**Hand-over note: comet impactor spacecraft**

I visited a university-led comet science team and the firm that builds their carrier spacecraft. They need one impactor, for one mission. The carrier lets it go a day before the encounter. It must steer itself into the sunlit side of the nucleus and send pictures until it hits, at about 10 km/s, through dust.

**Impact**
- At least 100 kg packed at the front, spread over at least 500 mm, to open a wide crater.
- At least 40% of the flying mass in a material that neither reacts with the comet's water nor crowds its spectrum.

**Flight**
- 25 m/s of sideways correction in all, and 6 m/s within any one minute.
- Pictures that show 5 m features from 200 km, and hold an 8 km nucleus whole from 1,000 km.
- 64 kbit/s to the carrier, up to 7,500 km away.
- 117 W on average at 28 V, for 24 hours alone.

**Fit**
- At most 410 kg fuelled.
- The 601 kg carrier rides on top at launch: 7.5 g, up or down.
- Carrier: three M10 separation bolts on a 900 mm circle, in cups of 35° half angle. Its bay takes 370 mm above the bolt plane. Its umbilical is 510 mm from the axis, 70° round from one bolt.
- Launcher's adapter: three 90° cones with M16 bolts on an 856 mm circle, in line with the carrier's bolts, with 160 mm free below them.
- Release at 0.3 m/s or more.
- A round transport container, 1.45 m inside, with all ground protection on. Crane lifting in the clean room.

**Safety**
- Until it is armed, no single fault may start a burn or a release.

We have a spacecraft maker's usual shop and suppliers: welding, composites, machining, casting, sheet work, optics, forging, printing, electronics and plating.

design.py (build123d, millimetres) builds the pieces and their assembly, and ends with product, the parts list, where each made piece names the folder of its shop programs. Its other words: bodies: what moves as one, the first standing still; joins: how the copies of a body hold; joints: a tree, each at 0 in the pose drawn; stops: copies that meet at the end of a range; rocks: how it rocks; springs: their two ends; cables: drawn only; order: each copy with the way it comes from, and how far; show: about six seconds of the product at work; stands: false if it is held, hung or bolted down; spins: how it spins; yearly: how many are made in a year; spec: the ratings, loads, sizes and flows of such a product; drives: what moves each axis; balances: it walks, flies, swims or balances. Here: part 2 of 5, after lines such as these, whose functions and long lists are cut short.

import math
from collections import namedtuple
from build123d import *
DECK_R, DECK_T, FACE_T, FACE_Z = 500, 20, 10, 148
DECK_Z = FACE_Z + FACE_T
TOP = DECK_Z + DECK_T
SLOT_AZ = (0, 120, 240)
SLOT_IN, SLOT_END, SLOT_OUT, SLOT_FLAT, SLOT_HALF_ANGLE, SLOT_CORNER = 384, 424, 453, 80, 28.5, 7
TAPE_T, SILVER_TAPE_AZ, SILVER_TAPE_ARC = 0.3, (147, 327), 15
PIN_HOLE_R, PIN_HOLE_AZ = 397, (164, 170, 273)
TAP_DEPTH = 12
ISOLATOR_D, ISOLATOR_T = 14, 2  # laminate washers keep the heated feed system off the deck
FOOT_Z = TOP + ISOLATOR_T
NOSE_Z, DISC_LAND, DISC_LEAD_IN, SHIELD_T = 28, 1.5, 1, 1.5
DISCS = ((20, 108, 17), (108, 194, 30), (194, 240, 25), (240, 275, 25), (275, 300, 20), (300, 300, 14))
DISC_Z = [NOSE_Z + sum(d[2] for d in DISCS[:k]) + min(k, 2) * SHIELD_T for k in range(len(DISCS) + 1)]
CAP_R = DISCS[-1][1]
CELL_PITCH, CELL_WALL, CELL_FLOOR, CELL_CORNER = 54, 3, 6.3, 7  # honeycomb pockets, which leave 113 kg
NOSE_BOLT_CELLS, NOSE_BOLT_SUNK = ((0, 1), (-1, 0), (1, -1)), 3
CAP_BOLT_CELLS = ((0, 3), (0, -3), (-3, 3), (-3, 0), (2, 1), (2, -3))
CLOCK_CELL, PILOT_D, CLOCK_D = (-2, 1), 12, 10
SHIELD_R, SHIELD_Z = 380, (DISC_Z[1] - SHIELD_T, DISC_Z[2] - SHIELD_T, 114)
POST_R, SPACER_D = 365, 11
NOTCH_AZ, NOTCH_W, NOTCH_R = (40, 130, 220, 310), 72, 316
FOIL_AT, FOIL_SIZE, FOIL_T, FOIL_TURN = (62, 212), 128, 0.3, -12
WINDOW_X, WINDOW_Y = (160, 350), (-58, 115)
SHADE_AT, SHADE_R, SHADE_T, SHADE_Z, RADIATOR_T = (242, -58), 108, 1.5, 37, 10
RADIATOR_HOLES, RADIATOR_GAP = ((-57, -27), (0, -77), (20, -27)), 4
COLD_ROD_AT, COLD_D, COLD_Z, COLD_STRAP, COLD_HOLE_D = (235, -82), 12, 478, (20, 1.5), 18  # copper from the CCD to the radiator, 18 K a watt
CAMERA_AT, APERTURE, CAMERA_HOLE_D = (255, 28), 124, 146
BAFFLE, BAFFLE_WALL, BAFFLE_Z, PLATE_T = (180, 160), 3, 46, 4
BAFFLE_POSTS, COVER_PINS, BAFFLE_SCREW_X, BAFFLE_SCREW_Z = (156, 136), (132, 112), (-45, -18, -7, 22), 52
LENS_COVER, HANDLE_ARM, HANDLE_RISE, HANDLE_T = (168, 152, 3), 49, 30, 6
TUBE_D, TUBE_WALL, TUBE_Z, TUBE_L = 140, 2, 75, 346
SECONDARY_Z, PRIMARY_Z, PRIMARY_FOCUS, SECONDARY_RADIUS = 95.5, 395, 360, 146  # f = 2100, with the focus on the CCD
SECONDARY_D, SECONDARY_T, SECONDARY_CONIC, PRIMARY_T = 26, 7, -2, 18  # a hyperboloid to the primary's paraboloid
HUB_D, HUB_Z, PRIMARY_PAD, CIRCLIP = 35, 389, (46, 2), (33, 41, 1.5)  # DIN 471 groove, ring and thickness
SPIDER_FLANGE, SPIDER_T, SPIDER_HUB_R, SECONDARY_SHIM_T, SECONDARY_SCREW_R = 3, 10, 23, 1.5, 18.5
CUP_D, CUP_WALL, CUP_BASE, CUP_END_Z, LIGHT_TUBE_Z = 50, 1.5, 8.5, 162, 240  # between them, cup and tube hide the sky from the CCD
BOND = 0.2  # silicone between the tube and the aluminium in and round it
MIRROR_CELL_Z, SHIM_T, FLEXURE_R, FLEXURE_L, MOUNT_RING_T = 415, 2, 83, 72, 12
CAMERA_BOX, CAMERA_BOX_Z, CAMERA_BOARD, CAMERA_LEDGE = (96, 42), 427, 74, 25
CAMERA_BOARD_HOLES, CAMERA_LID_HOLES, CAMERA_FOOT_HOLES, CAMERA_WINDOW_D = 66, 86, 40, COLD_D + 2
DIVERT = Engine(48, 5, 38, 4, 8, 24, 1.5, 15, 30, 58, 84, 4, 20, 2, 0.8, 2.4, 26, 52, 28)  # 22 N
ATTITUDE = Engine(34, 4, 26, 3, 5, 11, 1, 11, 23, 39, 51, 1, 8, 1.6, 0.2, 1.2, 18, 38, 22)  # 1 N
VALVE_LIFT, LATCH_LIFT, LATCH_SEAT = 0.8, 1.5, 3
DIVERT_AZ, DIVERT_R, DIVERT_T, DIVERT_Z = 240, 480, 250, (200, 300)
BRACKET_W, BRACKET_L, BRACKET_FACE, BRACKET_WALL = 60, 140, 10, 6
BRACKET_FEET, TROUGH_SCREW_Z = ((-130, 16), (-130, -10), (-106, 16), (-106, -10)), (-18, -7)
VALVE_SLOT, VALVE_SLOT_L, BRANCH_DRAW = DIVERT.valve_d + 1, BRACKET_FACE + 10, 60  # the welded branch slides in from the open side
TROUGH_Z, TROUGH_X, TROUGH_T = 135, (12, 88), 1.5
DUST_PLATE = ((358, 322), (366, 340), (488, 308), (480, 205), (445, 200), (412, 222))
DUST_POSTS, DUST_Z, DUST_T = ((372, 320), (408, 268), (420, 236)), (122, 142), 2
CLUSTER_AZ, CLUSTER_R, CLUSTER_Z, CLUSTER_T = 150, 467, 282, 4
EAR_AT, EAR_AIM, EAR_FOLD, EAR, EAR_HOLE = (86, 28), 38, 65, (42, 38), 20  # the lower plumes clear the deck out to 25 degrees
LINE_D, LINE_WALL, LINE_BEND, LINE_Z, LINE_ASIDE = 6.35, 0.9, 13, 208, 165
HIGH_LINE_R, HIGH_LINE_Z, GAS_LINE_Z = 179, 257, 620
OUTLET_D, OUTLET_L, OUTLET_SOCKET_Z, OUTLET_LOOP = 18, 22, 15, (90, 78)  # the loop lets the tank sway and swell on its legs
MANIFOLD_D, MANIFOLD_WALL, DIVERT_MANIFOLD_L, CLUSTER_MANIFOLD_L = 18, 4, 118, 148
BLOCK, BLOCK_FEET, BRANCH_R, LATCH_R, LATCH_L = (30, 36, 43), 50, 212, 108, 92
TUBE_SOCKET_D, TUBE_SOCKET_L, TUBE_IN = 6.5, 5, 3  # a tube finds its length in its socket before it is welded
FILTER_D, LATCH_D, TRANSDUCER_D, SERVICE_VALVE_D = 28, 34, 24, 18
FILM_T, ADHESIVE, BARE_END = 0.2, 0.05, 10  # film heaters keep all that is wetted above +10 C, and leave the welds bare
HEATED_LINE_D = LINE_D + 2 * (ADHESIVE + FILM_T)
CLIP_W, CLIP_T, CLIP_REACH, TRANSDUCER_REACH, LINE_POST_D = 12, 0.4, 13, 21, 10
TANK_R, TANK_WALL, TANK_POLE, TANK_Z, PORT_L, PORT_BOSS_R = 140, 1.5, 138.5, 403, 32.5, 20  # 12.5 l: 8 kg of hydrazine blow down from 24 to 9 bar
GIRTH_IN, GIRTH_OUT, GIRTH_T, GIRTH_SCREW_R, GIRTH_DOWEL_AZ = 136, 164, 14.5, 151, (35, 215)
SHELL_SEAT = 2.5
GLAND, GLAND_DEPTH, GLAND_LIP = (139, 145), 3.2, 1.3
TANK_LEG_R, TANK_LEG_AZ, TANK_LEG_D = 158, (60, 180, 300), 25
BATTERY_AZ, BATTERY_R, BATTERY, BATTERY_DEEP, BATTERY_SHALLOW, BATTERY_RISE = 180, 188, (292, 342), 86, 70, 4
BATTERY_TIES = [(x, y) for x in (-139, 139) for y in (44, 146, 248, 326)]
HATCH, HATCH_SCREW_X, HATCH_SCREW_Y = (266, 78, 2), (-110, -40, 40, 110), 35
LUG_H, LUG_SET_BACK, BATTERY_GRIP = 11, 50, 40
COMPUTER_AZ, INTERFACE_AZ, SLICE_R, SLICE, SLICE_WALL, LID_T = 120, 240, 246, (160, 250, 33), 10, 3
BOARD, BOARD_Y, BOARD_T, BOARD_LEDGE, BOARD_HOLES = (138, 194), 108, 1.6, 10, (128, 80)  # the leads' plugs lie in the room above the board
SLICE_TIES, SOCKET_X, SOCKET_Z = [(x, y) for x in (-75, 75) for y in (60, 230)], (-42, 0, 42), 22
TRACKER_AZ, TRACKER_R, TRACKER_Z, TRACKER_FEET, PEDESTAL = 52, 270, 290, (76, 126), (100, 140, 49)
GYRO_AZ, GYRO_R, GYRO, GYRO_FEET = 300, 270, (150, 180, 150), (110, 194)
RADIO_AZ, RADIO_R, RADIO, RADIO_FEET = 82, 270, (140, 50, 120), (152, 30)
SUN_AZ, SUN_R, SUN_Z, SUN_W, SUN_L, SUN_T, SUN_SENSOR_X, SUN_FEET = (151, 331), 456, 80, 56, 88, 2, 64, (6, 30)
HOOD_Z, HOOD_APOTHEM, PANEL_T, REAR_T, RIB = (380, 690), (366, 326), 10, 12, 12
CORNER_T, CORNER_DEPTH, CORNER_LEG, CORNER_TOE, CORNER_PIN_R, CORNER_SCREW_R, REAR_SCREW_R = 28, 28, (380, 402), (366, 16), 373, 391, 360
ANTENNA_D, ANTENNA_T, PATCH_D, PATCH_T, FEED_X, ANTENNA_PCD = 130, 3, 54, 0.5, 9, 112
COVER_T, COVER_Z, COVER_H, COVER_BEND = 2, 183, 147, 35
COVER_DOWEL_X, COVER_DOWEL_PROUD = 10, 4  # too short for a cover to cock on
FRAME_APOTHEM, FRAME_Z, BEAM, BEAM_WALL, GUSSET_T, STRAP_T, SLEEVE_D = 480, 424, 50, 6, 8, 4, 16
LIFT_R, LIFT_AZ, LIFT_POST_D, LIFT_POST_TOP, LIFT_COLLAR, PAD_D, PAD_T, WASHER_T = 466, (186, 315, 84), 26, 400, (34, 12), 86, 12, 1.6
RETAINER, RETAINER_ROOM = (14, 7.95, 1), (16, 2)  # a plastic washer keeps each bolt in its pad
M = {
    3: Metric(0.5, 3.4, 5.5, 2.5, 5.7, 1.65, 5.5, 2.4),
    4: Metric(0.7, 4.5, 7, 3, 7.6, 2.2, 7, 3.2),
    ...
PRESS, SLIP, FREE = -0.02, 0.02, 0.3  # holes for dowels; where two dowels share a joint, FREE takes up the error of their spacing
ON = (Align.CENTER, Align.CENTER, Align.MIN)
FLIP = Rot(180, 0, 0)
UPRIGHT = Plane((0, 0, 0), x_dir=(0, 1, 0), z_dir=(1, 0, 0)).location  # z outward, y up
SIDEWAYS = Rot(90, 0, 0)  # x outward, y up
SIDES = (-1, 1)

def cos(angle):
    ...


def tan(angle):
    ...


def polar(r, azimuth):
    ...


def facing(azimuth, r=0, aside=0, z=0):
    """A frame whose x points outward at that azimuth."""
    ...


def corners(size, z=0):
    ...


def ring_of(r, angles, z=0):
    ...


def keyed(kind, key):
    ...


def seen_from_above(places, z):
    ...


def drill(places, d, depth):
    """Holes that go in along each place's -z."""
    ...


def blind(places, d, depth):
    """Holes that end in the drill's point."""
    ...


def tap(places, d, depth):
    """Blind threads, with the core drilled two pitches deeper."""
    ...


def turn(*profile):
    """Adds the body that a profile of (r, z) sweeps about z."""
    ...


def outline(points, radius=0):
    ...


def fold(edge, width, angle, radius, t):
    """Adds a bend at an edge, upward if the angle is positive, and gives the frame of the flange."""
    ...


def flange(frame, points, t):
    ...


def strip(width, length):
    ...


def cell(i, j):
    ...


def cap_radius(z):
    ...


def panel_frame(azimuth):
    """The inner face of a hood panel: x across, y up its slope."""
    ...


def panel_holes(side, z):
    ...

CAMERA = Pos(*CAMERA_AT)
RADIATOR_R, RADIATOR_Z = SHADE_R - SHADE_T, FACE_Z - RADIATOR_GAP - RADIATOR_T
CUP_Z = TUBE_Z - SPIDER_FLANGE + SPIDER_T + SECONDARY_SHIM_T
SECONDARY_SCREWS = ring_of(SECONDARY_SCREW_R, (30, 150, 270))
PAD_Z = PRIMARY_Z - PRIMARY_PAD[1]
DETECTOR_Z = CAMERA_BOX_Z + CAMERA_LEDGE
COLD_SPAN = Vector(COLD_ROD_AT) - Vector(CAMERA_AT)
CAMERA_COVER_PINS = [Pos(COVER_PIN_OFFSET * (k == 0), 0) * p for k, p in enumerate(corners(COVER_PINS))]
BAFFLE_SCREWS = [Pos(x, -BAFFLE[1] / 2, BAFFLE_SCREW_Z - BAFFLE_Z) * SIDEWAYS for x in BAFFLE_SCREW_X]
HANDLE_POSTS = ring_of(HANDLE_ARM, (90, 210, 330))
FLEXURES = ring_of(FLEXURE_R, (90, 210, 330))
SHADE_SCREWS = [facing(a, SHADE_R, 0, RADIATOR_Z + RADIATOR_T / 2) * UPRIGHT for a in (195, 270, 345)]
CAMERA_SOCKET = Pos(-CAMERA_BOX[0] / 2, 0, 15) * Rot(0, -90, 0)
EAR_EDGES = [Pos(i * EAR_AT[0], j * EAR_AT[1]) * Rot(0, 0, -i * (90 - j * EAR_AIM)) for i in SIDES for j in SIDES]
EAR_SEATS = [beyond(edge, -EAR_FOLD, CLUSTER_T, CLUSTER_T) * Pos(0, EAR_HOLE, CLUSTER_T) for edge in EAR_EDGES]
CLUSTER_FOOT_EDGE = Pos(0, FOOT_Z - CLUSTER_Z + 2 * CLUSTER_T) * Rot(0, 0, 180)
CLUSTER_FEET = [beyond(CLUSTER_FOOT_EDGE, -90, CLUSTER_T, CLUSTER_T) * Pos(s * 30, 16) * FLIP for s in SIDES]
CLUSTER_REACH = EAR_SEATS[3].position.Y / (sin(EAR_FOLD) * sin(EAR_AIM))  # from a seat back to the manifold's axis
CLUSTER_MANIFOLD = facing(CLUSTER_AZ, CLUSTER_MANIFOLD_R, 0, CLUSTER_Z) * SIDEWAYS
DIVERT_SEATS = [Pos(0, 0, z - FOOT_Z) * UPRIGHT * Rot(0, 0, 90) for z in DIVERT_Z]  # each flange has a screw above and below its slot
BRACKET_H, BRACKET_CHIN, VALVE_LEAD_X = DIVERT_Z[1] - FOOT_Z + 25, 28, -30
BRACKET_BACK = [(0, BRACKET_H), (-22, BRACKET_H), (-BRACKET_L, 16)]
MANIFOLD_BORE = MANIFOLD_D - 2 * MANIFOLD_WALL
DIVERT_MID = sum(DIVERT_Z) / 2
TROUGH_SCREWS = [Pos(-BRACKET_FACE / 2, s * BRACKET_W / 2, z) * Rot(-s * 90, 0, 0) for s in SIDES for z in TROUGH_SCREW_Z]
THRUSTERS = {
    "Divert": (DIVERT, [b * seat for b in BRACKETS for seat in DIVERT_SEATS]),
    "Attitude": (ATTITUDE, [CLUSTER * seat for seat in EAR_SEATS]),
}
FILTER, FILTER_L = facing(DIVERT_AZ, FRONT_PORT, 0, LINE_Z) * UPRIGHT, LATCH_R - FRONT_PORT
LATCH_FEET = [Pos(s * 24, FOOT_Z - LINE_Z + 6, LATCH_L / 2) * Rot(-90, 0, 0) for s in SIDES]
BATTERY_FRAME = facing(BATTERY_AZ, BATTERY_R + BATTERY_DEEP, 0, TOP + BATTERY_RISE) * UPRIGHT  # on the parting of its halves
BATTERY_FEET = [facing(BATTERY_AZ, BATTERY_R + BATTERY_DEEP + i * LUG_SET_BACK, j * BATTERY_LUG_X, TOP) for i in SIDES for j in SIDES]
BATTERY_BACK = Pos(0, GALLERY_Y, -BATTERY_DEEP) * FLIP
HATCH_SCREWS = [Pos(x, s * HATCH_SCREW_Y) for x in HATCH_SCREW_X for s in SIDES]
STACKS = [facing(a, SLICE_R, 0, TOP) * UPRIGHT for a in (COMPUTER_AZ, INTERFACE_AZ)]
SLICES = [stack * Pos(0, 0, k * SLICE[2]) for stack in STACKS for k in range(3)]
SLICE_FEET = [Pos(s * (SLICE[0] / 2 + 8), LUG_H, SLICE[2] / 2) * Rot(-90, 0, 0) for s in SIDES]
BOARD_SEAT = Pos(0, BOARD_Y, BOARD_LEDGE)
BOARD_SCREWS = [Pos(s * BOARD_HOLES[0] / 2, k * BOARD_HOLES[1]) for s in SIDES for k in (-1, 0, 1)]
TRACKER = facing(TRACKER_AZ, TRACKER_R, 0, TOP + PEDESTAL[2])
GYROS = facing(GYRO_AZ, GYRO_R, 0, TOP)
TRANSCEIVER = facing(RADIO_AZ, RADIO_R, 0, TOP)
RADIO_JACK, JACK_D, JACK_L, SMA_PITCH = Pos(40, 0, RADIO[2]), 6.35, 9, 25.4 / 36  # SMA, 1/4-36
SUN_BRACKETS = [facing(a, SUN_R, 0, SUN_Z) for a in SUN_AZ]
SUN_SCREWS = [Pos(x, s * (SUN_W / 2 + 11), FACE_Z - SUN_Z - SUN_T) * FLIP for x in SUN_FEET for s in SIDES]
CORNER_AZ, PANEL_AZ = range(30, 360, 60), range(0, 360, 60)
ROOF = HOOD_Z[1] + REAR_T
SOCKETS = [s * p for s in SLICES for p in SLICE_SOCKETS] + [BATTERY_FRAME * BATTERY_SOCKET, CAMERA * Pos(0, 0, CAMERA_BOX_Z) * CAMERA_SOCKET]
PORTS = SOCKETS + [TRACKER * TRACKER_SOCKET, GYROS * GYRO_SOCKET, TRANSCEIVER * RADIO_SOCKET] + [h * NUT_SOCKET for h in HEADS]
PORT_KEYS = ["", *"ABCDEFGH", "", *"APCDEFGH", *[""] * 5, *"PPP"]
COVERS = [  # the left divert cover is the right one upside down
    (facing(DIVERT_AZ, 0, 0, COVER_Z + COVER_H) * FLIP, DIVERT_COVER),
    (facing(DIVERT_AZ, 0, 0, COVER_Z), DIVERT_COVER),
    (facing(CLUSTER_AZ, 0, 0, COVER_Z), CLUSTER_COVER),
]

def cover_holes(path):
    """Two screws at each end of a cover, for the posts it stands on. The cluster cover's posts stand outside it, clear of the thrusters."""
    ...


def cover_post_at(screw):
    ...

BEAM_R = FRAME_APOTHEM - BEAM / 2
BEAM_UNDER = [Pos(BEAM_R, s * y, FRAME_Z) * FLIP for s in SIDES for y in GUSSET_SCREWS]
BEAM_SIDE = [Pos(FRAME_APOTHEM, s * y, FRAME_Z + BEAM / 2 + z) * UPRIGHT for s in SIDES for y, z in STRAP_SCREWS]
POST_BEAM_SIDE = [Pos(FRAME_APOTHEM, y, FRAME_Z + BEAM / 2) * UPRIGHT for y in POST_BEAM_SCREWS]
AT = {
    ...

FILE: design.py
    "Hatch screw": [BATTERY_FRAME * BATTERY_BACK * p * Pos(0, 0, HATCH[2]) for p in HATCH_SCREWS],
    "Battery tie screw": [BATTERY_FRAME * Pos(x, y, -BATTERY_GRIP) * FLIP for x, y in BATTERY_TIES],
    "Battery heater": [BATTERY_FRAME * Pos(0, BATTERY[1] / 2, -BATTERY_DEEP) * FLIP],
    "Battery spacer": BATTERY_FEET,
    "Battery screw": [p * Pos(0, 0, BATTERY_RISE + LUG_H) for p in BATTERY_FEET],
    "Slice": SLICES,
    "Slice lid": [stack * Pos(0, 0, 3 * SLICE[2]) for stack in STACKS],
    "Slice tie screw": [stack * Pos(x, y, 3 * SLICE[2] + LID_T) for stack in STACKS for x, y in SLICE_TIES],
    "Slice tie nut": [stack * Pos(x, y) * FLIP for stack in STACKS for x, y in SLICE_TIES],
    "Slice foot screw": [s * p for s in SLICES for p in SLICE_FEET],
    **{name: [SLICES[k] * BOARD_SEAT for k in slices] for name, slices in (("Power board", (0,)), ("Processor board", (1,)), ("Link board", (2,)), ("Pyro board", (3,)), ("Driver board", (4, 5)))},
    "Board screw": [s * BOARD_SEAT * p * Pos(0, 0, BOARD_T) for s in SLICES for p in BOARD_SCREWS],
    **{keyed(kind, key): [p for p, k in zip(places, PORT_KEYS) if k == key] for kind, places in (("Socket", SOCKETS), ("Plug", PORTS)) for key in dict.fromkeys(PORT_KEYS)},
    "Coax plug": [TRANSCEIVER * RADIO_JACK, Pos(FEED_X, 0, HOOD_Z[1] - 4) * FLIP],
    "Tracker pedestal": [TRACKER * Pos(0, 0, -PEDESTAL[2])],
    "Star tracker": [TRACKER],
    "Tracker screw": [TRACKER * p for p in corners(TRACKER_FEET, 7)],
    "Inertial unit": [GYROS],
    "Transceiver": [TRANSCEIVER],
    "Unit screw": [GYROS * p for p in corners(GYRO_FEET, 7)] + [TRANSCEIVER * p for p in corners(RADIO_FEET, 7)],
    "Sun bracket": SUN_BRACKETS,
    "Sun bracket screw": [b * p for b in SUN_BRACKETS for p in SUN_SCREWS],
    "Sun sensor": [b * Pos(SUN_SENSOR_X, 0) for b in SUN_BRACKETS],
    "Sun sensor nut": [b * Pos(SUN_SENSOR_X, 0, SUN_T) for b in SUN_BRACKETS],
    # Hood
    "Corner post": [facing(a, z=TOP) for a in CORNER_AZ],
    "Corner dowel": ring_of(CORNER_PIN_R, CORNER_AZ, TOP - 9),
    "Corner screw": [p * FLIP for p in ring_of(CORNER_SCREW_R, CORNER_AZ, DECK_Z)],
    "Side panel": [panel_frame(a) for a in PANEL_AZ],
    "Panel screw": [panel_frame(a) * p for a in PANEL_AZ for s in SIDES for p in panel_holes(s, PANEL_T)],
    "Rear panel": [Pos(0, 0, HOOD_Z[1])],
    "Rear panel screw": ring_of(REAR_SCREW_R, CORNER_AZ, ROOF),
    "Antenna substrate": [Pos(0, 0, ROOF)],
    "Antenna patch": [Pos(0, 0, ROOF + ANTENNA_T)],
    "Antenna screw": ring_of(ANTENNA_PCD / 2, PANEL_AZ, ROOF + ANTENNA_T),
    "Patch screw": [Pos(0, 0, ROOF + ANTENNA_T + PATCH_T)],
    "Antenna feed": [Pos(FEED_X, 0, HOOD_Z[1])],
    # Taken off before flight
    "Divert cover": [at for at, _ in COVERS[:2]],
    "Cluster cover": [COVERS[2][0]],
    "Cover screw": [at * p for at, path in COVERS for p in cover_holes(path)],
    "Cover post": [cover_post_at(at * p) for at, path in COVERS for p in cover_holes(path)[::2]],
    "Frame beam": [facing(a, BEAM_R, 0, FRAME_Z + BEAM / 2) for a in PANEL_AZ[:-1]],
    "Post beam": [facing(PANEL_AZ[-1], BEAM_R, 0, FRAME_Z + BEAM / 2)],
    "Post beam screw": [facing(PANEL_AZ[-1]) * p for p in POST_BEAM_SIDE],
    "Frame gusset": [facing(a, z=FRAME_Z - GUSSET_T) for a in CORNER_AZ],
    "Frame strap": [facing(a, z=FRAME_Z) for a in CORNER_AZ],
    "Gusset screw": [facing(a) * p * Pos(0, 0, GUSSET_T) for a in PANEL_AZ for p in BEAM_UNDER],
    "Strap screw": [facing(a) * p * Pos(0, 0, STRAP_T) for a in PANEL_AZ for p in BEAM_SIDE],
    "Eye sleeve": [facing(a, BEAM_R, 0, FRAME_Z + BEAM_WALL) for a in PANEL_AZ[1::2]],
    "Eye bolt": [facing(a, BEAM_R, 0, FRAME_Z + BEAM) for a in PANEL_AZ[1::2]],
    "Eye nut": [facing(a, BEAM_R, 0, FRAME_Z) * FLIP for a in PANEL_AZ[1::2]],
    "Lift post": ring_of(LIFT_R, LIFT_AZ, TOP),
    "Lift collar": ring_of(LIFT_R, LIFT_AZ, LIFT_POST_TOP - LIFT_COLLAR[1]),
    "Beam block": [facing(a, LIFT_R, 0, LIFT_POST_TOP) for a in LIFT_AZ[:2]],
    "Gusset block": [facing(LIFT_AZ[2], LIFT_R, 0, LIFT_POST_TOP)],
    "Lift pad": ring_of(LIFT_R, LIFT_AZ, FACE_Z - PAD_T),
    "Lift washer": ring_of(LIFT_R, LIFT_AZ, FACE_Z - PAD_T - WASHER_T),
    "Lift retainer": ring_of(LIFT_R, LIFT_AZ, FACE_Z - RETAINER_ROOM[1] + 0.1),
    "Lift bolt": [p * FLIP for p in ring_of(LIFT_R, LIFT_AZ, FACE_Z - PAD_T - WASHER_T)],
}
AT["Cover dowel"] = [p * Pos(COVER_DOWEL_X, 0, COVER_DOWEL_PROUD - 16) for p in AT["Cover post"]]
AT["Thumb screw"] = seen_from_above(AT["Cover post"], COVER_Z + COVER_H)
ISOLATED = ("Bracket screw", "Cluster screw", "Feed block screw", "Latch screw", "Service screw")
AT["Isolator"] = [p for name in ISOLATED for p in seen_from_above(AT[name], TOP)]


def under(names, z, where=lambda r: True):
    """The places of those copies, brought to height z."""
    return [p for name in names for p in seen_from_above(AT[name], z) if where(math.hypot(p.position.X, p.position.Y))]


def from_below(places):
    return [p * FLIP for p in places]


def on_cap(r):
    return r < CAP_R


def off_cap(r):
    return r > CAP_R


# ---- Deck and fore-body ----

THROUGH_FACE = ["Shield rod", "Baffle stud", "Dust plate screw", "Sun bracket screw", "Earth screw"]


def slot_outline():
    end, tip = polar(SLOT_IN, SLOT_HALF_ANGLE), polar(SLOT_END, SLOT_HALF_ANGLE)
    with BuildSketch() as slot:
        with BuildLine():
            ThreePointArc(end, (SLOT_IN, 0), (end[0], -end[1]))
            Polyline((end[0], -end[1]), (tip[0], -tip[1]), (SLOT_OUT, -SLOT_FLAT), (SLOT_OUT, SLOT_FLAT), tip, end)
        make_face()
        fillet(slot.vertices(), SLOT_CORNER)
    return slot.sketch


def deck_outline(r=DECK_R):
    slot = slot_outline()
    with BuildSketch() as plan:
        Circle(r)
        with Locations(*(Rot(0, 0, a) for a in SLOT_AZ)):
            add(slot, mode=Mode.SUBTRACT)
        with Locations(CAMERA_AT):
            Circle(CAMERA_HOLE_D / 2, mode=Mode.SUBTRACT)
    return plan.sketch


def window_outline(margin=0):
    """The way through shields and discs for the camera's baffle and the shade beside it."""
    r = SHADE_R + 2
    with BuildSketch() as window:
        with BuildLine():
            arc = CenterArc(SHADE_AT, r, 180, 180)
            Polyline(arc @ 1, (SHADE_AT[0] + r, WINDOW_Y[1]), (WINDOW_X[0], WINDOW_Y[1]), (WINDOW_X[0], WINDOW_Y[0]), arc @ 0)
        make_face()
        if margin:
            offset(amount=margin)
    return window.sketch


def make_deck():
    with BuildPart() as deck:
        extrude(deck_outline(), DECK_T)
        Cylinder(CAP_R + 0.2, DISC_Z[-1] - DECK_Z, align=ON, mode=Mode.SUBTRACT)  # pilot for the cratering mass
        drill(under(["Baffle stud"], DECK_T, on_cap), M[4].clear, DECK_T)
        drill(under(["Nose bolt", "Cap bolt", "Lift bolt"], DECK_T), M[8].clear, DECK_T)
        drill(under(["Nose bolt"], DECK_T), 15, NOSE_BOLT_SUNK)
        drill(under(["Corner screw"], DECK_T), M[6].clear, DECK_T)
        drill(under(["Cold rod"], DECK_T), COLD_HOLE_D, DECK_T)
        drill(under(["Clocking dowel"], DECK_T), CLOCK_D + FREE, DECK_T)
        drill(under(["Face dowel", "Corner dowel", "Cover dowel"], DECK_T), 6 + PRESS, DECK_T)
        drill(under(["Bipod foot dowel"], DECK_T), 8 + PRESS, DECK_T)
        drill(under(["Tank stud"], DECK_T), 8, DECK_T)
        drill(under(["Bipod foot screw", "Bipod heel screw"], DECK_T), 10, DECK_T)
        tap(under(["Tower foot screw", "Thumb screw"], DECK_T), 6, TAP_DEPTH)
        feet = ["Isolator", "Line post stud", "Battery screw", "Slice foot screw", "Tracker screw", "Unit screw", "Flexure stud"]
        tap(under(feet, DECK_T), 5, TAP_DEPTH)
        tap(from_below(under(["Face screw"], 0)), 5, TAP_DEPTH)
        tap(from_below(under(THROUGH_FACE, 0, off_cap)), 4, TAP_DEPTH)
    return deck.part


def make_deck_face():
    with BuildPart() as face:
        extrude(deck_outline(DECK_R - 0.5), FACE_T)  # its cut edge stays behind the deck's, under the tape
        Cylinder(CAP_R + 0.5, FACE_T, align=ON, mode=Mode.SUBTRACT)
        drill(under(["Lift bolt"], FACE_T), M[8].clear, FACE_T)
        drill(under(["Corner screw"], FACE_T), M[6].cap + 1, FACE_T)
        drill(under(["Face dowel"], FACE_T), 6 + FREE, FACE_T)
        drill(under(THROUGH_FACE, FACE_T, off_cap), M[4].clear, FACE_T)
        drill(ring_of(PIN_HOLE_R, PIN_HOLE_AZ, FACE_T), 3, FACE_T)
        with Locations(*from_below(under(["Face screw"], 0))):
            CounterSinkHole(M[5].clear / 2, 5.65, FACE_T, 90)
    return face.part


def make_silver_tape():
    with BuildPart() as tape:
        with BuildSketch(Plane.XZ):
            with Locations((DECK_R + TAPE_T, 0)):
                Rectangle(TAPE_T, FACE_T + DECK_T, align=Align.MIN)
        revolve(axis=Axis.Z, revolution_arc=SILVER_TAPE_ARC)
    return tape.part


def make_slot_tape():
    slot = slot_outline()
    with BuildPart() as tape:
        with BuildSketch():
            add(slot)
            offset(amount=-TAPE_T, mode=Mode.SUBTRACT)
        extrude(amount=FACE_T + DECK_T)
    return tape.part


def honeycomb(k):
    """Pockets of disc k: every cell that keeps a wall to the rim, the window, the bolts and the dowels."""
    corner_r = (CELL_PITCH - CELL_WALL) / 2 / cos(30)
    with BuildSketch() as pocket:
        RegularPolygon(corner_r, 6)
        fillet(pocket.vertices(), CELL_CORNER)
    last = k == len(DISCS) - 1
    opening = (CAMERA * Face(Wire.make_circle(CAMERA_HOLE_D / 2))) if last else window_outline(7).face()
    holes = [(p.position, r) for names, r in ((["Radiator screw", "Baffle stud"], 2), (["Cold rod"], COLD_HOLE_D / 2)) for p in under(names, 0)] if last else []
    solid = {(0, 0), CLOCK_CELL, *NOSE_BOLT_CELLS, *CAP_BOLT_CELLS} if k > 1 else {(0, 0), *NOSE_BOLT_CELLS}
    rim = cap_radius(DISC_Z[k] + CELL_FLOOR) - CELL_WALL
    pockets = []
    for i in range(-6, 7):
        for j in range(-8, 9):
            face = Pos(*cell(i, j)) * pocket.face()
            inside = all(math.hypot(v.X, v.Y) < rim for v in face.vertices())
            if inside and (i, j) not in solid and face.distance_to(opening) > CELL_WALL and all(face.distance_to(at) > r + CELL_WALL for at, r in holes):
                pockets.append(face)
    return pockets


def make_disc(k):
    """One disc of the cratering mass; the nose is 0."""
    front, rear, t = DISCS[k]
    with BuildPart() as disc:
        if front < rear:
            turn((0, 0), (front, 0), (rear, t - DISC_LAND), (rear, t), (0, t))
        else:
            turn((0, 0), (rear, 0), (rear, t - DISC_LEAD_IN), (rear - DISC_LEAD_IN, t), (0, t))
        if k == 0:
            drill([Pos(0, 0, t)], PILOT_D + SLIP, 9)
        else:
            drill([Pos(0, 0, t)], PILOT_D + (PRESS if k == 5 else SLIP), t)
            extrude([Pos(0, 0, CELL_FLOOR) * face for face in honeycomb(k)], t, dir=(0, 0, 1), mode=Mode.SUBTRACT)
        drill(under(["Nose bolt"], t), M[8].clear if k else 8, t)
        if k >= 2:
            drill(under(["Cap bolt"], t), 8 if k == 2 else M[8].clear, t)
            drill(under(["Clocking dowel"], t), CLOCK_D + (PRESS if k == 5 else FREE), t)
        if k == 5:
            drill([CAMERA * Pos(0, 0, t)], CAMERA_HOLE_D, t)
            drill(under(["Cold rod"], t), COLD_HOLE_D, t)
            drill(under(["Radiator screw", "Baffle stud"], t, on_cap), 4, t)
        elif k:
            extrude(window_outline(7), t, dir=(0, 0, 1), mode=Mode.SUBTRACT)
    return disc.part


def make_shield(k):
    window, clamped = window_outline(), k < 2
    with BuildPart() as shield:
        with BuildSketch():
            Circle(SHIELD_R)
            Circle((PILOT_D + 1) / 2 if clamped else math.ceil(cap_radius(SHIELD_Z[k] + SHIELD_T)) + 1, mode=Mode.SUBTRACT)
            add(window, mode=Mode.SUBTRACT)
            with Locations(*(facing(a, NOTCH_R + 50) for a in NOTCH_AZ)):
                RectangleRounded(100, NOTCH_W, 2, mode=Mode.SUBTRACT)
        extrude(amount=SHIELD_T)
        drill(under(["Shield rod"], SHIELD_T), M[4].clear, SHIELD_T)
        if clamped:
            drill(under(["Nose bolt"], SHIELD_T), M[8].clear, SHIELD_T)
    return shield.part


def make_sleeve(d, bore, length):
    """A spacer, bush, washer, ring or length of tube."""
    with BuildPart() as sleeve:
        turn((bore / 2, 0), (d / 2, 0), (d / 2, length), (bore / 2, length))
    return sleeve.part


def make_front_spacer():
    return make_sleeve(SPACER_D, 4.2, SHIELD_Z[1] - SHIELD_Z[0] - SHIELD_T)


def make_middle_spacer():
    return make_sleeve(SPACER_D, 4.2, SHIELD_Z[2] - SHIELD_Z[1] - SHIELD_T)


def make_rear_spacer():
    length, r = FACE_Z - SHIELD_Z[2] - SHIELD_T, SPACER_D / 2
    with BuildPart() as spacer:
        turn((2.1, 0), (r, 0), (r, length - 6), (4, length - 6), (4, length), (2.1, length))
    return spacer.part


def make_plate(size, corner, holes=(), hole_d=0):
    """A flat rectangle with rounded corners."""
    with BuildPart() as plate:
        with BuildSketch():
            RectangleRounded(size[0], size[1], corner)
        extrude(amount=size[2])
        if holes:
            drill(seen_from_above(holes, size[2]), hole_d, size[2])
    return plate.part


def make_foil_patch():
    return make_plate((FOIL_SIZE, FOIL_SIZE, FOIL_T), 8)


# ---- Camera ----


def make_baffle():
    """Bonded to the aperture plate; it ends short of the deck, so that the plate seats on its posts."""
    length = FACE_Z - BAFFLE_Z - 0.5
    with BuildPart() as baffle:
        Box(*BAFFLE, length, align=ON)
        Box(*(side - 2 * BAFFLE_WALL for side in BAFFLE), length, align=ON, mode=Mode.SUBTRACT)
        drill(BAFFLE_SCREWS, 3, BAFFLE_WALL)
    return baffle.part


def make_pillar(d, length, thread, depth):
    """A round bar with a blind thread in each end."""
    with BuildPart() as pillar:
        Cylinder(d / 2, length, align=ON)
        tap([Pos(0, 0, length), FLIP], thread, depth)
    return pillar.part


def make_baffle_post():
    return make_pillar(12, FACE_Z - BAFFLE_Z, 4, 10)


def three_windows(outer_r, hub_r, vane, corner):
    with BuildSketch() as windows:
        Circle(outer_r)
        Circle(hub_r, mode=Mode.SUBTRACT)
        with PolarLocations(outer_r / 2, 3, 30):
            Rectangle(outer_r + 2, vane, mode=Mode.SUBTRACT)
        fillet(windows.vertices(), corner)
    return windows.sketch


def make_aperture_plate():
    with BuildPart() as plate:
        Box(*BAFFLE, PLATE_T, align=ON)
        extrude(three_windows(APERTURE / 2, 14, 3, 3.5), PLATE_T, mode=Mode.SUBTRACT)
        drill(seen_from_above(CAMERA_COVER_PINS, PLATE_T), 9, PLATE_T)
        with Locations(*from_below(corners(BAFFLE_POSTS))):
            CounterSinkHole(M[4].clear / 2, 4.5, PLATE_T, 90)
    return plate.part


def make_camera_cover():
    t = LENS_COVER[2]
    with BuildPart() as cover:
        add(make_plate(LENS_COVER, 3))
        drill(seen_from_above(CAMERA_COVER_PINS, t), 5 + PRESS, t)
        drill(seen_from_above(HANDLE_POSTS, t), M[3].clear, t)
    return cover.part


def make_camera_cover_pin():
    with BuildPart() as pin:
        turn((0, -14), (3.5, -14), (4, -13.5), (4, 0), (2.51, 0), (2.51, 9), (1.5, 11), (0, 11))
    return pin.part


def make_handle_post():
    return make_pillar(7, HANDLE_RISE, 3, 8)


def make_handle():
    with BuildPart() as handle:
        with BuildSketch():
            with PolarLocations(HANDLE_ARM / 2, 3, 90):
                SlotCenterToCenter(HANDLE_ARM, 10)
        extrude(amount=HANDLE_T)
        drill(seen_from_above(HANDLE_POSTS, HANDLE_T), M[3].clear, HANDLE_T)
    return handle.part


def make_radiator():
    """The black floor of the shade. It stands clear of the cratering mass, and takes the CCD's heat from the cold rod."""
    rod = (COLD_ROD_AT[0] - SHADE_AT[0], COLD_ROD_AT[1] - SHADE_AT[1])
    with BuildPart() as radiator:
        Cylinder(RADIATOR_R, RADIATOR_T, align=ON)
        split(bisect_by=Plane.XZ)
        drill([Pos(*h, RADIATOR_T) for h in (*RADIATOR_HOLES, rod)], M[4].clear, RADIATOR_T)
        tap([Pos(0, 0, -RADIATOR_Z) * p * Pos(0, 0, -SHADE_T) for p in SHADE_SCREWS], 3, 8)
    return radiator.part


def make_radiator_spacer():
    return make_sleeve(12, M[4].clear, RADIATOR_GAP)


def make_cold_rod():
    return make_pillar(COLD_D, COLD_Z - RADIATOR_Z - RADIATOR_T, 4, TAP_DEPTH)


def make_cold_finger():
    """Bonded to the CCD's back, through a hole in the detector board."""
    length = COLD_Z - DETECTOR_Z
    with BuildPart() as finger:
        Cylinder(COLD_D / 2, length, align=ON)
        tap([Pos(0, 0, length)], 4, TAP_DEPTH)
    return finger.part


def make_cold_bush():
    """Steadies the cold rod in the deck, and the finger in the camera's lid."""
    bore, seat = COLD_D / 2 + 0.1, COLD_HOLE_D / 2 - 0.1
    with BuildPart() as bush:
        turn((bore, -3), (seat - 0.5, -3), (seat, -2.5), (seat, 0), (12, 0), (12, 3), (bore, 3))
    return bush.part


def make_cold_strap():
    """Thin enough to follow the telescope on its flexures."""
    width, t = COLD_STRAP
    return make_plate((COLD_SPAN.length + width, width, t), 5, [Pos(s * COLD_SPAN.length / 2, 0) for s in SIDES], M[4].clear)


def make_shade():
    height = RADIATOR_Z + RADIATOR_T - SHADE_Z
    with BuildPart() as shade:
        fold(Plane((-SHADE_R, 0, height / 2), x_dir=(0, 0, 1), z_dir=(1, 0, 0)).location, height, 180, RADIATOR_R, SHADE_T)
        drill([Pos(0, 0, -SHADE_Z) * p for p in SHADE_SCREWS], M[3].clear, 3)
    return shade.part

def make_spider():
    """Its flange seats on the tube's end."""
    with BuildPart() as spider:
        Cylinder(TUBE_D / 2, SPIDER_FLANGE, align=ON)
        Cylinder(TUBE_D / 2 - TUBE_WALL - BOND, SPIDER_T, align=ON)
        extrude(three_windows(APERTURE / 2, SPIDER_HUB_R, 3, 3.5), SPIDER_T, mode=Mode.SUBTRACT)
        drill(seen_from_above(SECONDARY_SCREWS, SPIDER_T), M[3].clear, SPIDER_T)
    return spider.part


def make_secondary_cup():
    """Seats the secondary mirror, and shades it from the sky."""
    r, seat, length = CUP_D / 2, SECONDARY_D / 2 + 0.05, CUP_END_Z - CUP_Z
    floor = SECONDARY_Z - SECONDARY_T - CUP_Z
    with BuildPart() as cup:
        turn((0, 0), (r, 0), (r, length), (r - CUP_WALL, length), (r - CUP_WALL, CUP_BASE), (seat, CUP_BASE), (seat, floor), (0, floor))
        drill(seen_from_above(SECONDARY_SCREWS, CUP_BASE), 3, CUP_BASE)
    return cup.part


def make_mirror(d, hole, back, radius, conic):
    """The vertex lies at the origin, the back at z = back, and the centre of curvature on -z."""
    face = [(r, -r**2 / (radius + math.sqrt(radius**2 - (1 + conic) * r**2))) for r in (hole / 2 + (d - hole) * k / 12 for k in range(7))]
    bevel = back - math.copysign(0.5, back)
    bore = [(hole / 2 + 0.5, back), (hole / 2, bevel)] if hole else [(0, back)]
    with BuildPart() as mirror_blank:
        with BuildSketch(Plane.XZ):
            with BuildLine():
                Spline(*face)
                Polyline(face[-1], (d / 2, bevel), (d / 2 - 0.5, back), *bore, face[0])
            make_face()
        revolve(axis=Axis.Z)
    return mirror_blank.part


def make_primary_pad():
    """Squeezed under the circlip, it presses the mirror onto the cell's land."""
    return make_sleeve(PRIMARY_PAD[0], HUB_D + 0.2, PRIMARY_PAD[1])


def make_primary_circlip():
    groove, ring, t = CIRCLIP
    with BuildPart() as circlip:
        add(make_sleeve(ring, groove, t))
        with Locations((groove / 2, 0)):
            Box(ring - groove + 4, 6, t, align=ON, mode=Mode.SUBTRACT)
    return circlip.part


def make_secondary_pad():
    """A hard shim, lapped at alignment for the mirrors' spacing and tilt: 0.1 off it moves the focus by 3.5."""
    with BuildPart() as shim:
        Cylinder(SPIDER_HUB_R, SECONDARY_SHIM_T, align=ON)
        drill(seen_from_above(SECONDARY_SCREWS, SECONDARY_SHIM_T), M[3].clear, SECONDARY_SHIM_T)
    return shim.part


def make_mirror_cell():
    """The primary mirror is centred on its hub and lies on its land."""
    t, spigot, rim = CAMERA_BOX_Z - SHIM_T - MIRROR_CELL_Z, TUBE_D / 2 - TUBE_WALL - BOND, TUBE_D / 2 + 2
    seat, land, tip, groove = (z - MIRROR_CELL_Z for z in (TUBE_Z + TUBE_L, PRIMARY_Z + PRIMARY_T, HUB_Z, PAD_Z))
    hub, root, width = HUB_D / 2, CIRCLIP[0] / 2, CIRCLIP[2] + 0.1
    with BuildPart() as mirror_cell:
        turn(
            (14.05, tip), (hub - 0.5, tip), (hub, tip + 0.5), (hub, groove - width), (root, groove - width), (root, groove), (hub, groove), (hub, land),
            (35, land), (35, 0), (spigot - 0.5, 0), (spigot, 0.5), (spigot, seat), (rim, seat), (rim, t), (14.05, t),
        )
        drill(corners((CAMERA_FOOT_HOLES,) * 2, t), 4, t - land)
    return mirror_cell.part


def make_light_tube():
    return make_sleeve(28, 26, CAMERA_BOX_Z - SHIM_T - LIGHT_TUBE_Z)


def make_mount_ring():
    with BuildPart() as ring:
        add(make_sleeve(2 * FLEXURE_R + 18, TUBE_D + 2 * BOND, MOUNT_RING_T))
        drill(seen_from_above(FLEXURES, MOUNT_RING_T), M[5].clear, MOUNT_RING_T)
    return ring.part


def make_flexure():
    """Its waist bends, so that the deck cannot warp the tube."""
    with BuildPart() as flexure:
        turn((0, 0), (7, 0), (7, 16), (3.5, 22), (3.5, FLEXURE_L - 22), (7, FLEXURE_L - 16), (7, FLEXURE_L), (0, FLEXURE_L))
        tap([Pos(0, 0, FLEXURE_L), FLIP], 5, 10)
    return flexure.part


def make_focus_shim():
    """Lapped last at alignment, for the final tenths of focus."""
    with BuildPart() as shim:
        add(make_plate((60, 60, SHIM_T), 4, corners((CAMERA_FOOT_HOLES,) * 2), M[4].clear))
        drill([Pos(0, 0, SHIM_T)], 34, SHIM_T)
    return shim.part


def make_camera_box():
    side, height = CAMERA_BOX
    with BuildPart() as box:
        add(make_plate((side, side, height), 4))
        for width, floor, corner in ((CAMERA_BOARD + 2, CAMERA_LEDGE, 5), (CAMERA_BOARD - 14, 4, 8)):
            with BuildSketch(Plane.XY.offset(floor)):
                RectangleRounded(width, width, corner)
            extrude(amount=height, mode=Mode.SUBTRACT)
        drill([Pos(0, 0, 4)], 34, 4)
        drill(corners((CAMERA_FOOT_HOLES,) * 2, 4), M[4].clear, 4)
        tap(corners((CAMERA_BOARD_HOLES,) * 2, CAMERA_LEDGE), 3, 8)
        tap(corners((CAMERA_LID_HOLES,) * 2, height), 3, 8)
        drill([CAMERA_SOCKET], 14, 20)
    return box.part


def make_camera_lid():
    with BuildPart() as lid:
        add(make_plate((CAMERA_BOX[0], CAMERA_BOX[0], LID_T), 4, corners((CAMERA_LID_HOLES,) * 2), M[3].clear))
        drill([Pos(0, 0, LID_T)], COLD_HOLE_D, LID_T)
    return lid.part


def make_detector_board():
    with BuildPart() as board:
        add(make_plate((CAMERA_BOARD, CAMERA_BOARD, BOARD_T), 4.5, corners((CAMERA_BOARD_HOLES,) * 2), 3.2))
        drill([Pos(0, 0, BOARD_T)], CAMERA_WINDOW_D, BOARD_T)
    return board.part


# ---- Propulsion ----


def barrier_holes(e):
    rows = [e.solid + (e.barrier - e.solid - 2) * share for share in (0.28, 0.72)]
    count = 6 if e is DIVERT else 4
    return [facing((k + row / 2) * 360 / count, e.d / 2, 0, z) * UPRIGHT for row, z in enumerate(rows) for k in range(count)]


def make_flange(e):
    """The flange with its perforated heat barrier; the valve screws into its back."""
    r = e.d / 2
    with BuildPart() as part:
        turn((e.feed / 2 + 0.025, 0), (e.flange_d / 2, 0), (e.flange_d / 2, e.flange_t), (r, e.flange_t), (r, e.barrier), (r - 1, e.barrier), (r - 1, e.solid), (e.feed / 2 + 0.025, e.solid))
        tap([FLIP], e.nose, e.nose + 1)
        drill([Pos(s * e.pcd / 2, 0, e.flange_t) for s in SIDES], M[e.screw].clear, e.flange_t)
        drill(barrier_holes(e), 6 if e is DIVERT else 3.5, 3)
    return part.part


def make_chamber(e):
    r, feed = e.d / 2, e.feed / 2 + 0.025
    with BuildPart() as chamber:
        turn((feed, e.barrier - 2), (r - 1.03, e.barrier - 2), (r - 1.03, e.barrier), (r, e.barrier), (r, e.chamber), (r - e.wall, e.chamber), (r - e.wall, e.barrier + 2), (feed, e.barrier + 2))
    return chamber.part


def make_nozzle(e):
    """It narrows at 45 degrees to the throat, and opens at 30."""
    r, throat, mouth = e.d / 2, e.throat / 2, e.exit / 2
    inlet, start = r - e.wall - 1, e.chamber - 2
    narrow, opens = start + inlet - throat, e.length - (mouth - throat) / tan(30)
    waist = throat + 2.5
    with BuildPart() as nozzle:
        turn(
            (inlet, start), (r - e.wall - 0.03, start), (r - e.wall - 0.03, e.chamber), (r, e.chamber), (r, e.chamber + 1),
            (waist, e.chamber + 1 + r - waist), (waist, e.length - 1 - (mouth + 1 - waist) / tan(30)), (mouth + 1, e.length - 1), (mouth + 1, e.length),
            (mouth, e.length), (throat, opens), (throat, narrow),
        )
    return nozzle.part


def make_capillary(e):
    with BuildPart() as capillary:
        turn((e.bore / 2, e.solid - 2.5), (e.feed / 2, e.solid - 2.5), (e.feed / 2, e.barrier + 2), (e.bore / 2, e.barrier + 2))
    return capillary.part


def make_catalyst(e):
    r = e.d / 2 - e.wall - 0.02
    with BuildPart() as bed:
        turn((r / 3, e.barrier + 2), (r, e.barrier + 2), (r, e.chamber - 2), (r / 3, e.chamber - 2))
    return bed.part


def make_heater(e):
    with BuildPart() as heater:
        turn((e.d / 2, e.barrier + 4), (e.d / 2 + 3.5, e.barrier + 4), (e.d / 2 + 3.5, e.chamber - 5), (e.d / 2, e.chamber - 5))
    return heater.part


def make_valve(e):
    """The poppet lies on the seat at z = -6; the tube stub points back."""
    r, nose, room, end = e.valve_d / 2, e.nose / 2, e.valve_d / 4, -e.valve_l
    groove = (e.nose + 2) / 2
    with BuildPart() as valve:
        turn(
            (e.seat / 2, e.nose), (nose, e.nose), (nose, 0), (groove, 0), (groove, -1.2), (groove + 2, -1.2), (groove + 2, 0), (r, 0), (r, end + 2), (r - 2, end),
            (LINE_D / 2, end), (LINE_D / 2, end - e.stub), (2.2, end - e.stub), (2.2, -26 - VALVE_LIFT), (room, -26 - VALVE_LIFT), (room, -6), (e.seat / 2, -6),
        )
    return valve.part


def make_poppet(d, length, z):
    """A fluted armature. The propellant passes through the grooves in its back, when that lies on its stop, and along the flutes."""
    with BuildPart() as poppet:
        with BuildSketch(Plane.XY.offset(z)):
            Circle(d / 2 - 0.03)
            with PolarLocations(d / 2, 3):
                Circle(d / 4.5, mode=Mode.SUBTRACT)
        extrude(amount=length)
        with BuildSketch(Plane.XY.offset(z)):
            with PolarLocations(d / 4, 3):
                Rectangle(d / 2, d / 4)
        extrude(amount=2, mode=Mode.SUBTRACT)
    return poppet.part


def make_film(d, length):
    """A film heater round a body of that diameter."""
    return make_sleeve(d + 2 * (ADHESIVE + FILM_T), d + 2 * ADHESIVE, length)


def make_isolator():
    return make_sleeve(ISOLATOR_D, M[5].clear, ISOLATOR_T)


def make_cap(d, bore, depth):
    """A push-on cap; the end it covers lies at the origin."""
    with BuildPart() as cap:
        turn((0, 0), (bore / 2, 0), (bore / 2, -depth), (d / 2, -depth), (d / 2, 0.5), (d / 2 - 1.5, 2), (0, 2))
    return cap.part


def bracket_body():
    """Carries two divert thrusters out past the deck's edge; its gusset is on the inner side."""
    side = outline([(-BRACKET_L, 0), (-BRACKET_FACE, 0), (-BRACKET_FACE, -BRACKET_CHIN), (0, -BRACKET_CHIN), *BRACKET_BACK])
    room = outline([(-BRACKET_L - 20, BRACKET_WALL), (-BRACKET_FACE, BRACKET_WALL), (-BRACKET_FACE, BRACKET_H + 20), (-BRACKET_L - 20, BRACKET_H + 20)], 9)
    windows = [outline([(-112, 22), (-34, 22), (-66, 74)], 9), outline([(-24, 34), (-24, 120), (-56, 86)], 9)]
    outer_side = Pos(0, BRACKET_W / 2) * SIDEWAYS
    with BuildPart() as bracket:
        extrude(outer_side * side, BRACKET_W)
        fillet([e for e in bracket.edges().filter_by(Axis.Y) if abs(e.center().X + BRACKET_FACE) + abs(e.center().Z) < 0.1], 9)
        extrude(outer_side * room, BRACKET_W - BRACKET_WALL, mode=Mode.SUBTRACT)
        extrude([outer_side * w for w in windows], BRACKET_W, mode=Mode.SUBTRACT)
        drill([Pos(x, y, BRACKET_WALL) for x, y in BRACKET_FEET], M[5].clear, BRACKET_WALL)
        tap([seat * Pos(s * DIVERT.pcd / 2, 0) for seat in DIVERT_SEATS for s in SIDES], DIVERT.screw, BRACKET_FACE + 1)
        tap(TROUGH_SCREWS, 3, 8)
    return bracket.part


def make_right_bracket():
    """Its face is slotted from the open side for the two valves."""
    with BuildPart() as bracket:
        add(bracket_body())
        with Locations(*(Pos(0, -VALVE_SLOT / 2, z - FOOT_Z) for z in DIVERT_Z)):
            Box(VALVE_SLOT_L, BRACKET_W, VALVE_SLOT, align=(Align.MAX, Align.MIN, Align.CENTER), mode=Mode.SUBTRACT)
    return bracket.part


def make_left_bracket():
    with BuildPart() as bracket:
        add(mirror(make_right_bracket(), Plane.XZ, mode=Mode.PRIVATE))
    return bracket.part


def make_bracket_blanket():
    """Black film over a bracket's open side, with a skirt past the deck's edge and a hole for each valve's lead."""
    skirt = [(-BRACKET_L, 0), (-62, 0), (-48, -BRACKET_CHIN), (-12, -BRACKET_CHIN), (-12, 0), (0, 0)]
    with BuildPart() as blanket:
        extrude(outline(skirt + BRACKET_BACK), TAPE_T)
        drill([Pos(VALVE_LEAD_X, z - FOOT_Z, TAPE_T) for z in DIVERT_Z], 8, TAPE_T)
    return blanket.part


def make_heat_trough():
    """A bright half octagon under the lower thruster, on the side that the dust comes from."""
    t, length, middle, facet = TROUGH_T, TROUGH_X[1] - TROUGH_X[0], sum(TROUGH_X) / 2, 18
    half = BRACKET_W / 2 - t - facet * cos(45)
    with BuildPart() as trough:
        with Locations((middle, 0)):
            Box(length, 2 * half, t, align=ON)
        for s in SIDES:
            slope = fold(Pos(middle, s * half) * Rot(0, 0, 90 - s * 90), length, 45, t, t)
            flange(slope, strip(length, facet), t)
            wall = fold(slope * Pos(0, facet), length, 45, t, t)
            rise, ear = TOP - TROUGH_Z - wall.position.Z, -middle - BRACKET_FACE
            flange(wall, [(s * x, y) for x, y in ((-length / 2, 0), (length / 2, 0), (length / 2, rise), (ear, rise), (ear, 4), (-length / 2, 4))], t)
        drill([Pos(0, 0, FOOT_Z - TROUGH_Z) * p * Pos(0, 0, t) for p in TROUGH_SCREWS], M[3].clear, t)
    return trough.part


def make_dust_plate():
    with BuildPart() as plate:
        extrude(outline(DUST_PLATE, 4), DUST_T)
        drill([Pos(*p, DUST_T) for p in DUST_POSTS], M[4].clear, DUST_T)
    return plate.part


def make_long_dust_spacer():
    return make_sleeve(9, 4.2, DUST_Z[1] - DUST_Z[0] - DUST_T)


def make_short_dust_spacer():
    return make_sleeve(9, 4.2, FACE_Z - DUST_Z[1] - DUST_T)


def make_cluster_bracket():
    """Four ears aim the attitude thrusters sideways, up and down, on lines that meet in pairs on the manifold's axis."""
    t, (dy, dx), foot = CLUSTER_T, polar(EAR[0] / 2, EAR_AIM), CLUSTER_FOOT_EDGE.position.Y
    near, far = (EAR_AT[0] - dx, EAR_AT[1] + dy), (EAR_AT[0] + dx, EAR_AT[1] - dy)
    right = [(55, foot), (55, -near[1]), (near[0], -near[1]), (far[0], -far[1]), far, near]
    with BuildPart() as bracket:
        flange(Pos(), right + [(-x, y) for x, y in reversed(right)], t)
        for s in SIDES:
            extrude(outline([(0, s * 7), (40, s * 37), (-40, s * 37)], 4), t, mode=Mode.SUBTRACT)
            extrude(outline([(s * 10, 0), (s * 50, 30), (s * 50, -30)], 4), t, mode=Mode.SUBTRACT)
        for edge in EAR_EDGES:
            flange(fold(edge, EAR[0], -EAR_FOLD, t, t), strip(*EAR), t)
        flange(fold(CLUSTER_FOOT_EDGE, 110, -90, t, t), strip(110, 26), t)
        drill(EAR_SEATS, ATTITUDE.valve_d + 0.5, t)
        drill([seat * Pos(s * ATTITUDE.pcd / 2, 0) for seat in EAR_SEATS for s in SIDES], ATTITUDE.screw, t)
        drill(CLUSTER_FEET, M[5].clear, t)
    return bracket.part


def manifold_ports(kind):
    """Places on a manifold's axis, each with z along the tube that enters there."""
    if kind == "Divert":
        return [Pos(0, 0, z - DIVERT_MID) * UPRIGHT for z in DIVERT_Z] + [facing(180, z=LINE_Z - DIVERT_MID) * UPRIGHT]
    return [CLUSTER_MANIFOLD.inverse() * seat * Pos(0, 0, -CLUSTER_REACH) for seat in THRUSTERS["Attitude"][1]] + [SIDEWAYS]


def make_manifold(kind):
    """The cluster's ports are drilled through the seats of its own bent bracket, so that each lies in line with its valve."""
    length = DIVERT_MANIFOLD_L if kind == "Divert" else CLUSTER_MANIFOLD_L
    with BuildPart() as manifold:
        turn((MANIFOLD_BORE / 2, -length / 2), (MANIFOLD_D / 2, -length / 2), (MANIFOLD_D / 2, length / 2), (MANIFOLD_BORE / 2, length / 2))
        drill([p * Pos(0, 0, 20) for p in manifold_ports(kind)], TUBE_SOCKET_D, 19)
    return manifold.part


def make_manifold_plug():
    with BuildPart() as plug:
        turn((0, -3), (MANIFOLD_BORE / 2 - 0.6, -3), (MANIFOLD_BORE / 2 - 0.1, -2.5), (MANIFOLD_BORE / 2 - 0.1, 0), (MANIFOLD_D / 2, 0), (MANIFOLD_D / 2, 3), (0, 3))
    return plug.part


def make_line(path, d=LINE_D, wall=LINE_WALL):
    """A propellant tube, bent to one radius at each corner of its centre line."""
    with BuildPart() as tube:
        with BuildLine():
            here = path[0]
            for before, corner, after in zip(path, path[1:], path[2:]):
                arriving, leaving = (corner - before).normalized(), (after - corner).normalized()
                setback = LINE_BEND * tan(arriving.get_angle(leaving) / 2)
                Line(here, corner - arriving * setback)
                here = corner + leaving * setback
                TangentArc(corner - arriving * setback, here, tangent=arriving)
            Line(here, path[-1])
        with BuildSketch(Plane(path[0], z_dir=path[1] - path[0])):
            Circle(d / 2)
            Circle(d / 2 - wall, mode=Mode.SUBTRACT)
        sweep()
    return tube.part


def make_line_heater(path):
    """Heating tape, wound on once the tube is welded."""
    start, end = (a + (b - a).normalized() * BARE_END for a, b in (path[:2], path[:-3:-1]))
    return make_line([start, *path[1:-1], end], HEATED_LINE_D, FILM_T)


def make_clip(d, reach):
    """A lined loop, whose two tabs meet on the screw."""
    with BuildPart() as clip:
        with BuildSketch(Plane.YZ):
            Circle(d / 2 + CLIP_T)
            Rectangle(reach + CLIP_W / 2, 2 * CLIP_T, align=(Align.MIN, Align.CENTER))
            Circle(d / 2, mode=Mode.SUBTRACT)
        extrude(amount=CLIP_W / 2, both=True)
        drill([Pos(0, reach, CLIP_T)], M[5].clear, 2 * CLIP_T)
    return clip.part


def make_line_post():
    return make_pillar(LINE_POST_D, LINE_Z - CLIP_T - TOP, 5, 10)


def make_tall_line_post():
    return make_pillar(LINE_POST_D, HIGH_LINE_Z - CLIP_T - TOP, 5, 10)


def from_start(path):
    return [p - path[0] for p in path]


def junction_block(on_top):
    """A four-way junction, with a socket for a tube on each side, in front, and on top or behind."""
    length, width, height = BLOCK
    z = LINE_Z - FOOT_Z
    sides, top = [Pos(0, s * width / 2, z) * Rot(-s * 90, 0, 0) for s in SIDES], Pos(0, 0, height)
    front, back = (facing(a, length / 2, 0, z) * UPRIGHT for a in (0, 180))
    with BuildPart() as block:
        Box(length, BLOCK_FEET + 14, 6, align=ON)
        Box(*BLOCK, align=ON)
        drill([Pos(0, s * BLOCK_FEET / 2, 6) for s in SIDES], M[5].clear, 6)
        blind([*sides, front], TUBE_SOCKET_D, TUBE_SOCKET_L)
        drill(sides[:1], 4.5, width)
        if on_top:
            drill([top], TUBE_SOCKET_D, TUBE_SOCKET_L)
            drill([top], 4, height - z)
            drill([front], 4, length / 2)
        else:
            blind([back], TUBE_SOCKET_D, TUBE_SOCKET_L)
            drill([front], 4.5, length)
    return block.part


def make_feed_block():
    return junction_block(on_top=True)


def make_tank_block():
    return junction_block(on_top=False)


def make_filter():
    r, bore = LINE_D / 2, LINE_D / 2 - LINE_WALL
    with BuildPart() as body:
        turn((bore, 0), (r, 0), (r, 20), (FILTER_D / 2, 26), (FILTER_D / 2, FILTER_L - 26), (r, FILTER_L - 20), (r, FILTER_L), (bore, FILTER_L))
    return body.part


def make_latch_valve():
    r, bore, floor = LINE_D / 2, LINE_D / 2 - LINE_WALL, FOOT_Z - LINE_Z
    with BuildPart() as valve:
        turn((0, 0), (r, 0), (r, 20), (LATCH_D / 2, 20), (LATCH_D / 2, LATCH_L - 20), (r, LATCH_L - 20), (r, LATCH_L), (0, LATCH_L))
        with Locations((0, floor + 3, LATCH_L / 2)):
            Box(62, 6, 20)
        with Locations((0, floor + 10, LATCH_L / 2)):
            Box(20, 12, 20)
        drill([FLIP], LATCH_SEAT, LATCH_L)
        drill([FLIP], 2 * bore, 40)
        drill([Pos(0, 0, LATCH_L)], 2 * bore, LATCH_L - 64)
        drill([Pos(0, 0, 60)], 18, 24 + LATCH_LIFT)
        drill(LATCH_FEET, M[5].clear, 6)
    return valve.part


def make_transducer():
    r, bore = LINE_D / 2, LINE_D / 2 - LINE_WALL
    with BuildPart() as transducer:
        turn((bore, 0), (r, 0), (r, 22), (TRANSDUCER_D / 2, 26), (TRANSDUCER_D / 2, 76), (5, 80), (0, 80), (0, 28), (bore, 28))
    return transducer.part


def tank_profile(r, pole):
    """From the girth up to the flat at the pole."""
    flat = math.sqrt(r * r - pole * pole)
    return (r, 0), polar(r, 45), (flat, pole)


def make_tank_half():
    outer, inner = tank_profile(TANK_R, TANK_POLE), tank_profile(TANK_R - TANK_WALL, TANK_POLE - TANK_WALL)
    with BuildPart() as half:
        with BuildSketch(Plane.XZ):
            with BuildLine():
                ThreePointArc(*outer)
                Polyline(outer[2], (6, TANK_POLE), (6, inner[2][1]), inner[2])
                ThreePointArc(*inner)
                Line(inner[0], outer[0])
            make_face()
        revolve(axis=Axis.Z)
    return half.part


def make_tank_port():
    """Its boss backs the whole flat at the shell's pole, and is welded at its rim."""
    r, bore = LINE_D / 2, 2.25
    with BuildPart() as port:
        turn((bore, -3), (5.9, -3), (5.9, 0), (PORT_BOSS_R, 0), (PORT_BOSS_R, 3), (r, 9), (r, PORT_L), (bore, PORT_L))
    return port.part


def outlet_boss():
    with BuildPart() as boss:
        turn((0, -3), (5.9, -3), (5.9, 0), (PORT_BOSS_R, 0), (PORT_BOSS_R, 3), (OUTLET_D / 2, 7), (OUTLET_D / 2, OUTLET_L), (0, OUTLET_L))
    return boss.part


def make_tank_outlet():
    """A port with a socket in its side, from which the outlet line loops to the tank block."""
    socket = Pos(OUTLET_D / 2, 0, OUTLET_SOCKET_Z) * UPRIGHT
    with BuildPart() as outlet:
        add(outlet_boss())
        blind([Pos(0, 0, -3) * FLIP], 4.5, OUTLET_SOCKET_Z + 5.5)
        blind([socket], TUBE_SOCKET_D, TUBE_SOCKET_L)
        drill([socket], 4, OUTLET_D / 2)
    return outlet.part


def girth_ring(screw_hole, dowel_hole, outer_face):
    """Each half of the tank is welded into the seat of a ring of its own, and the rings are screwed together, metal to metal, over the diaphragm."""
    with BuildSketch() as plan:
        Circle(GIRTH_OUT)
        with Locations(*ring_of(TANK_LEG_R, TANK_LEG_AZ)):
            Circle(14)
        fillet([v for v in plan.vertices() if abs(math.hypot(v.X, v.Y) - GIRTH_OUT) < 0.01 and abs(v.Y) > 1], 8)
        Circle(GIRTH_IN, mode=Mode.SUBTRACT)
    extrude(plan.sketch, GIRTH_T)
    drill(under(["Tank leg"], GIRTH_T), M[8].clear, GIRTH_T)
    drill(under(["Girth screw"], GIRTH_T), screw_hole, GIRTH_T)
    drill(under(["Girth dowel"], GIRTH_T), dowel_hole, GIRTH_T)
    drill([outer_face], 2 * TANK_R + 0.2, SHELL_SEAT)


def make_lower_girth_ring():
    """A groove takes the diaphragm's bead, and the lip inside it keeps the bead in."""
    with BuildPart() as ring:
        girth_ring(6, 6 + PRESS, FLIP)
        drill([Pos(0, 0, GIRTH_T)], 2 * GLAND[1], GLAND_LIP)
        with BuildSketch(Plane.XY.offset(GIRTH_T)):
            Circle(GLAND[1])
            Circle(GLAND[0], mode=Mode.SUBTRACT)
        extrude(amount=-GLAND_DEPTH, mode=Mode.SUBTRACT)
    return ring.part


def make_upper_girth_ring():
    """The diaphragm rolls over the chamfer of its bore."""
    with BuildPart() as ring:
        girth_ring(M[6].clear, 6 + FREE, Pos(0, 0, GIRTH_T))
        Cone(GIRTH_IN + 1, GIRTH_IN, 1, align=ON, mode=Mode.SUBTRACT)
        tap(under(["Harness stud"], GIRTH_T), 5, 9)
    return ring.part
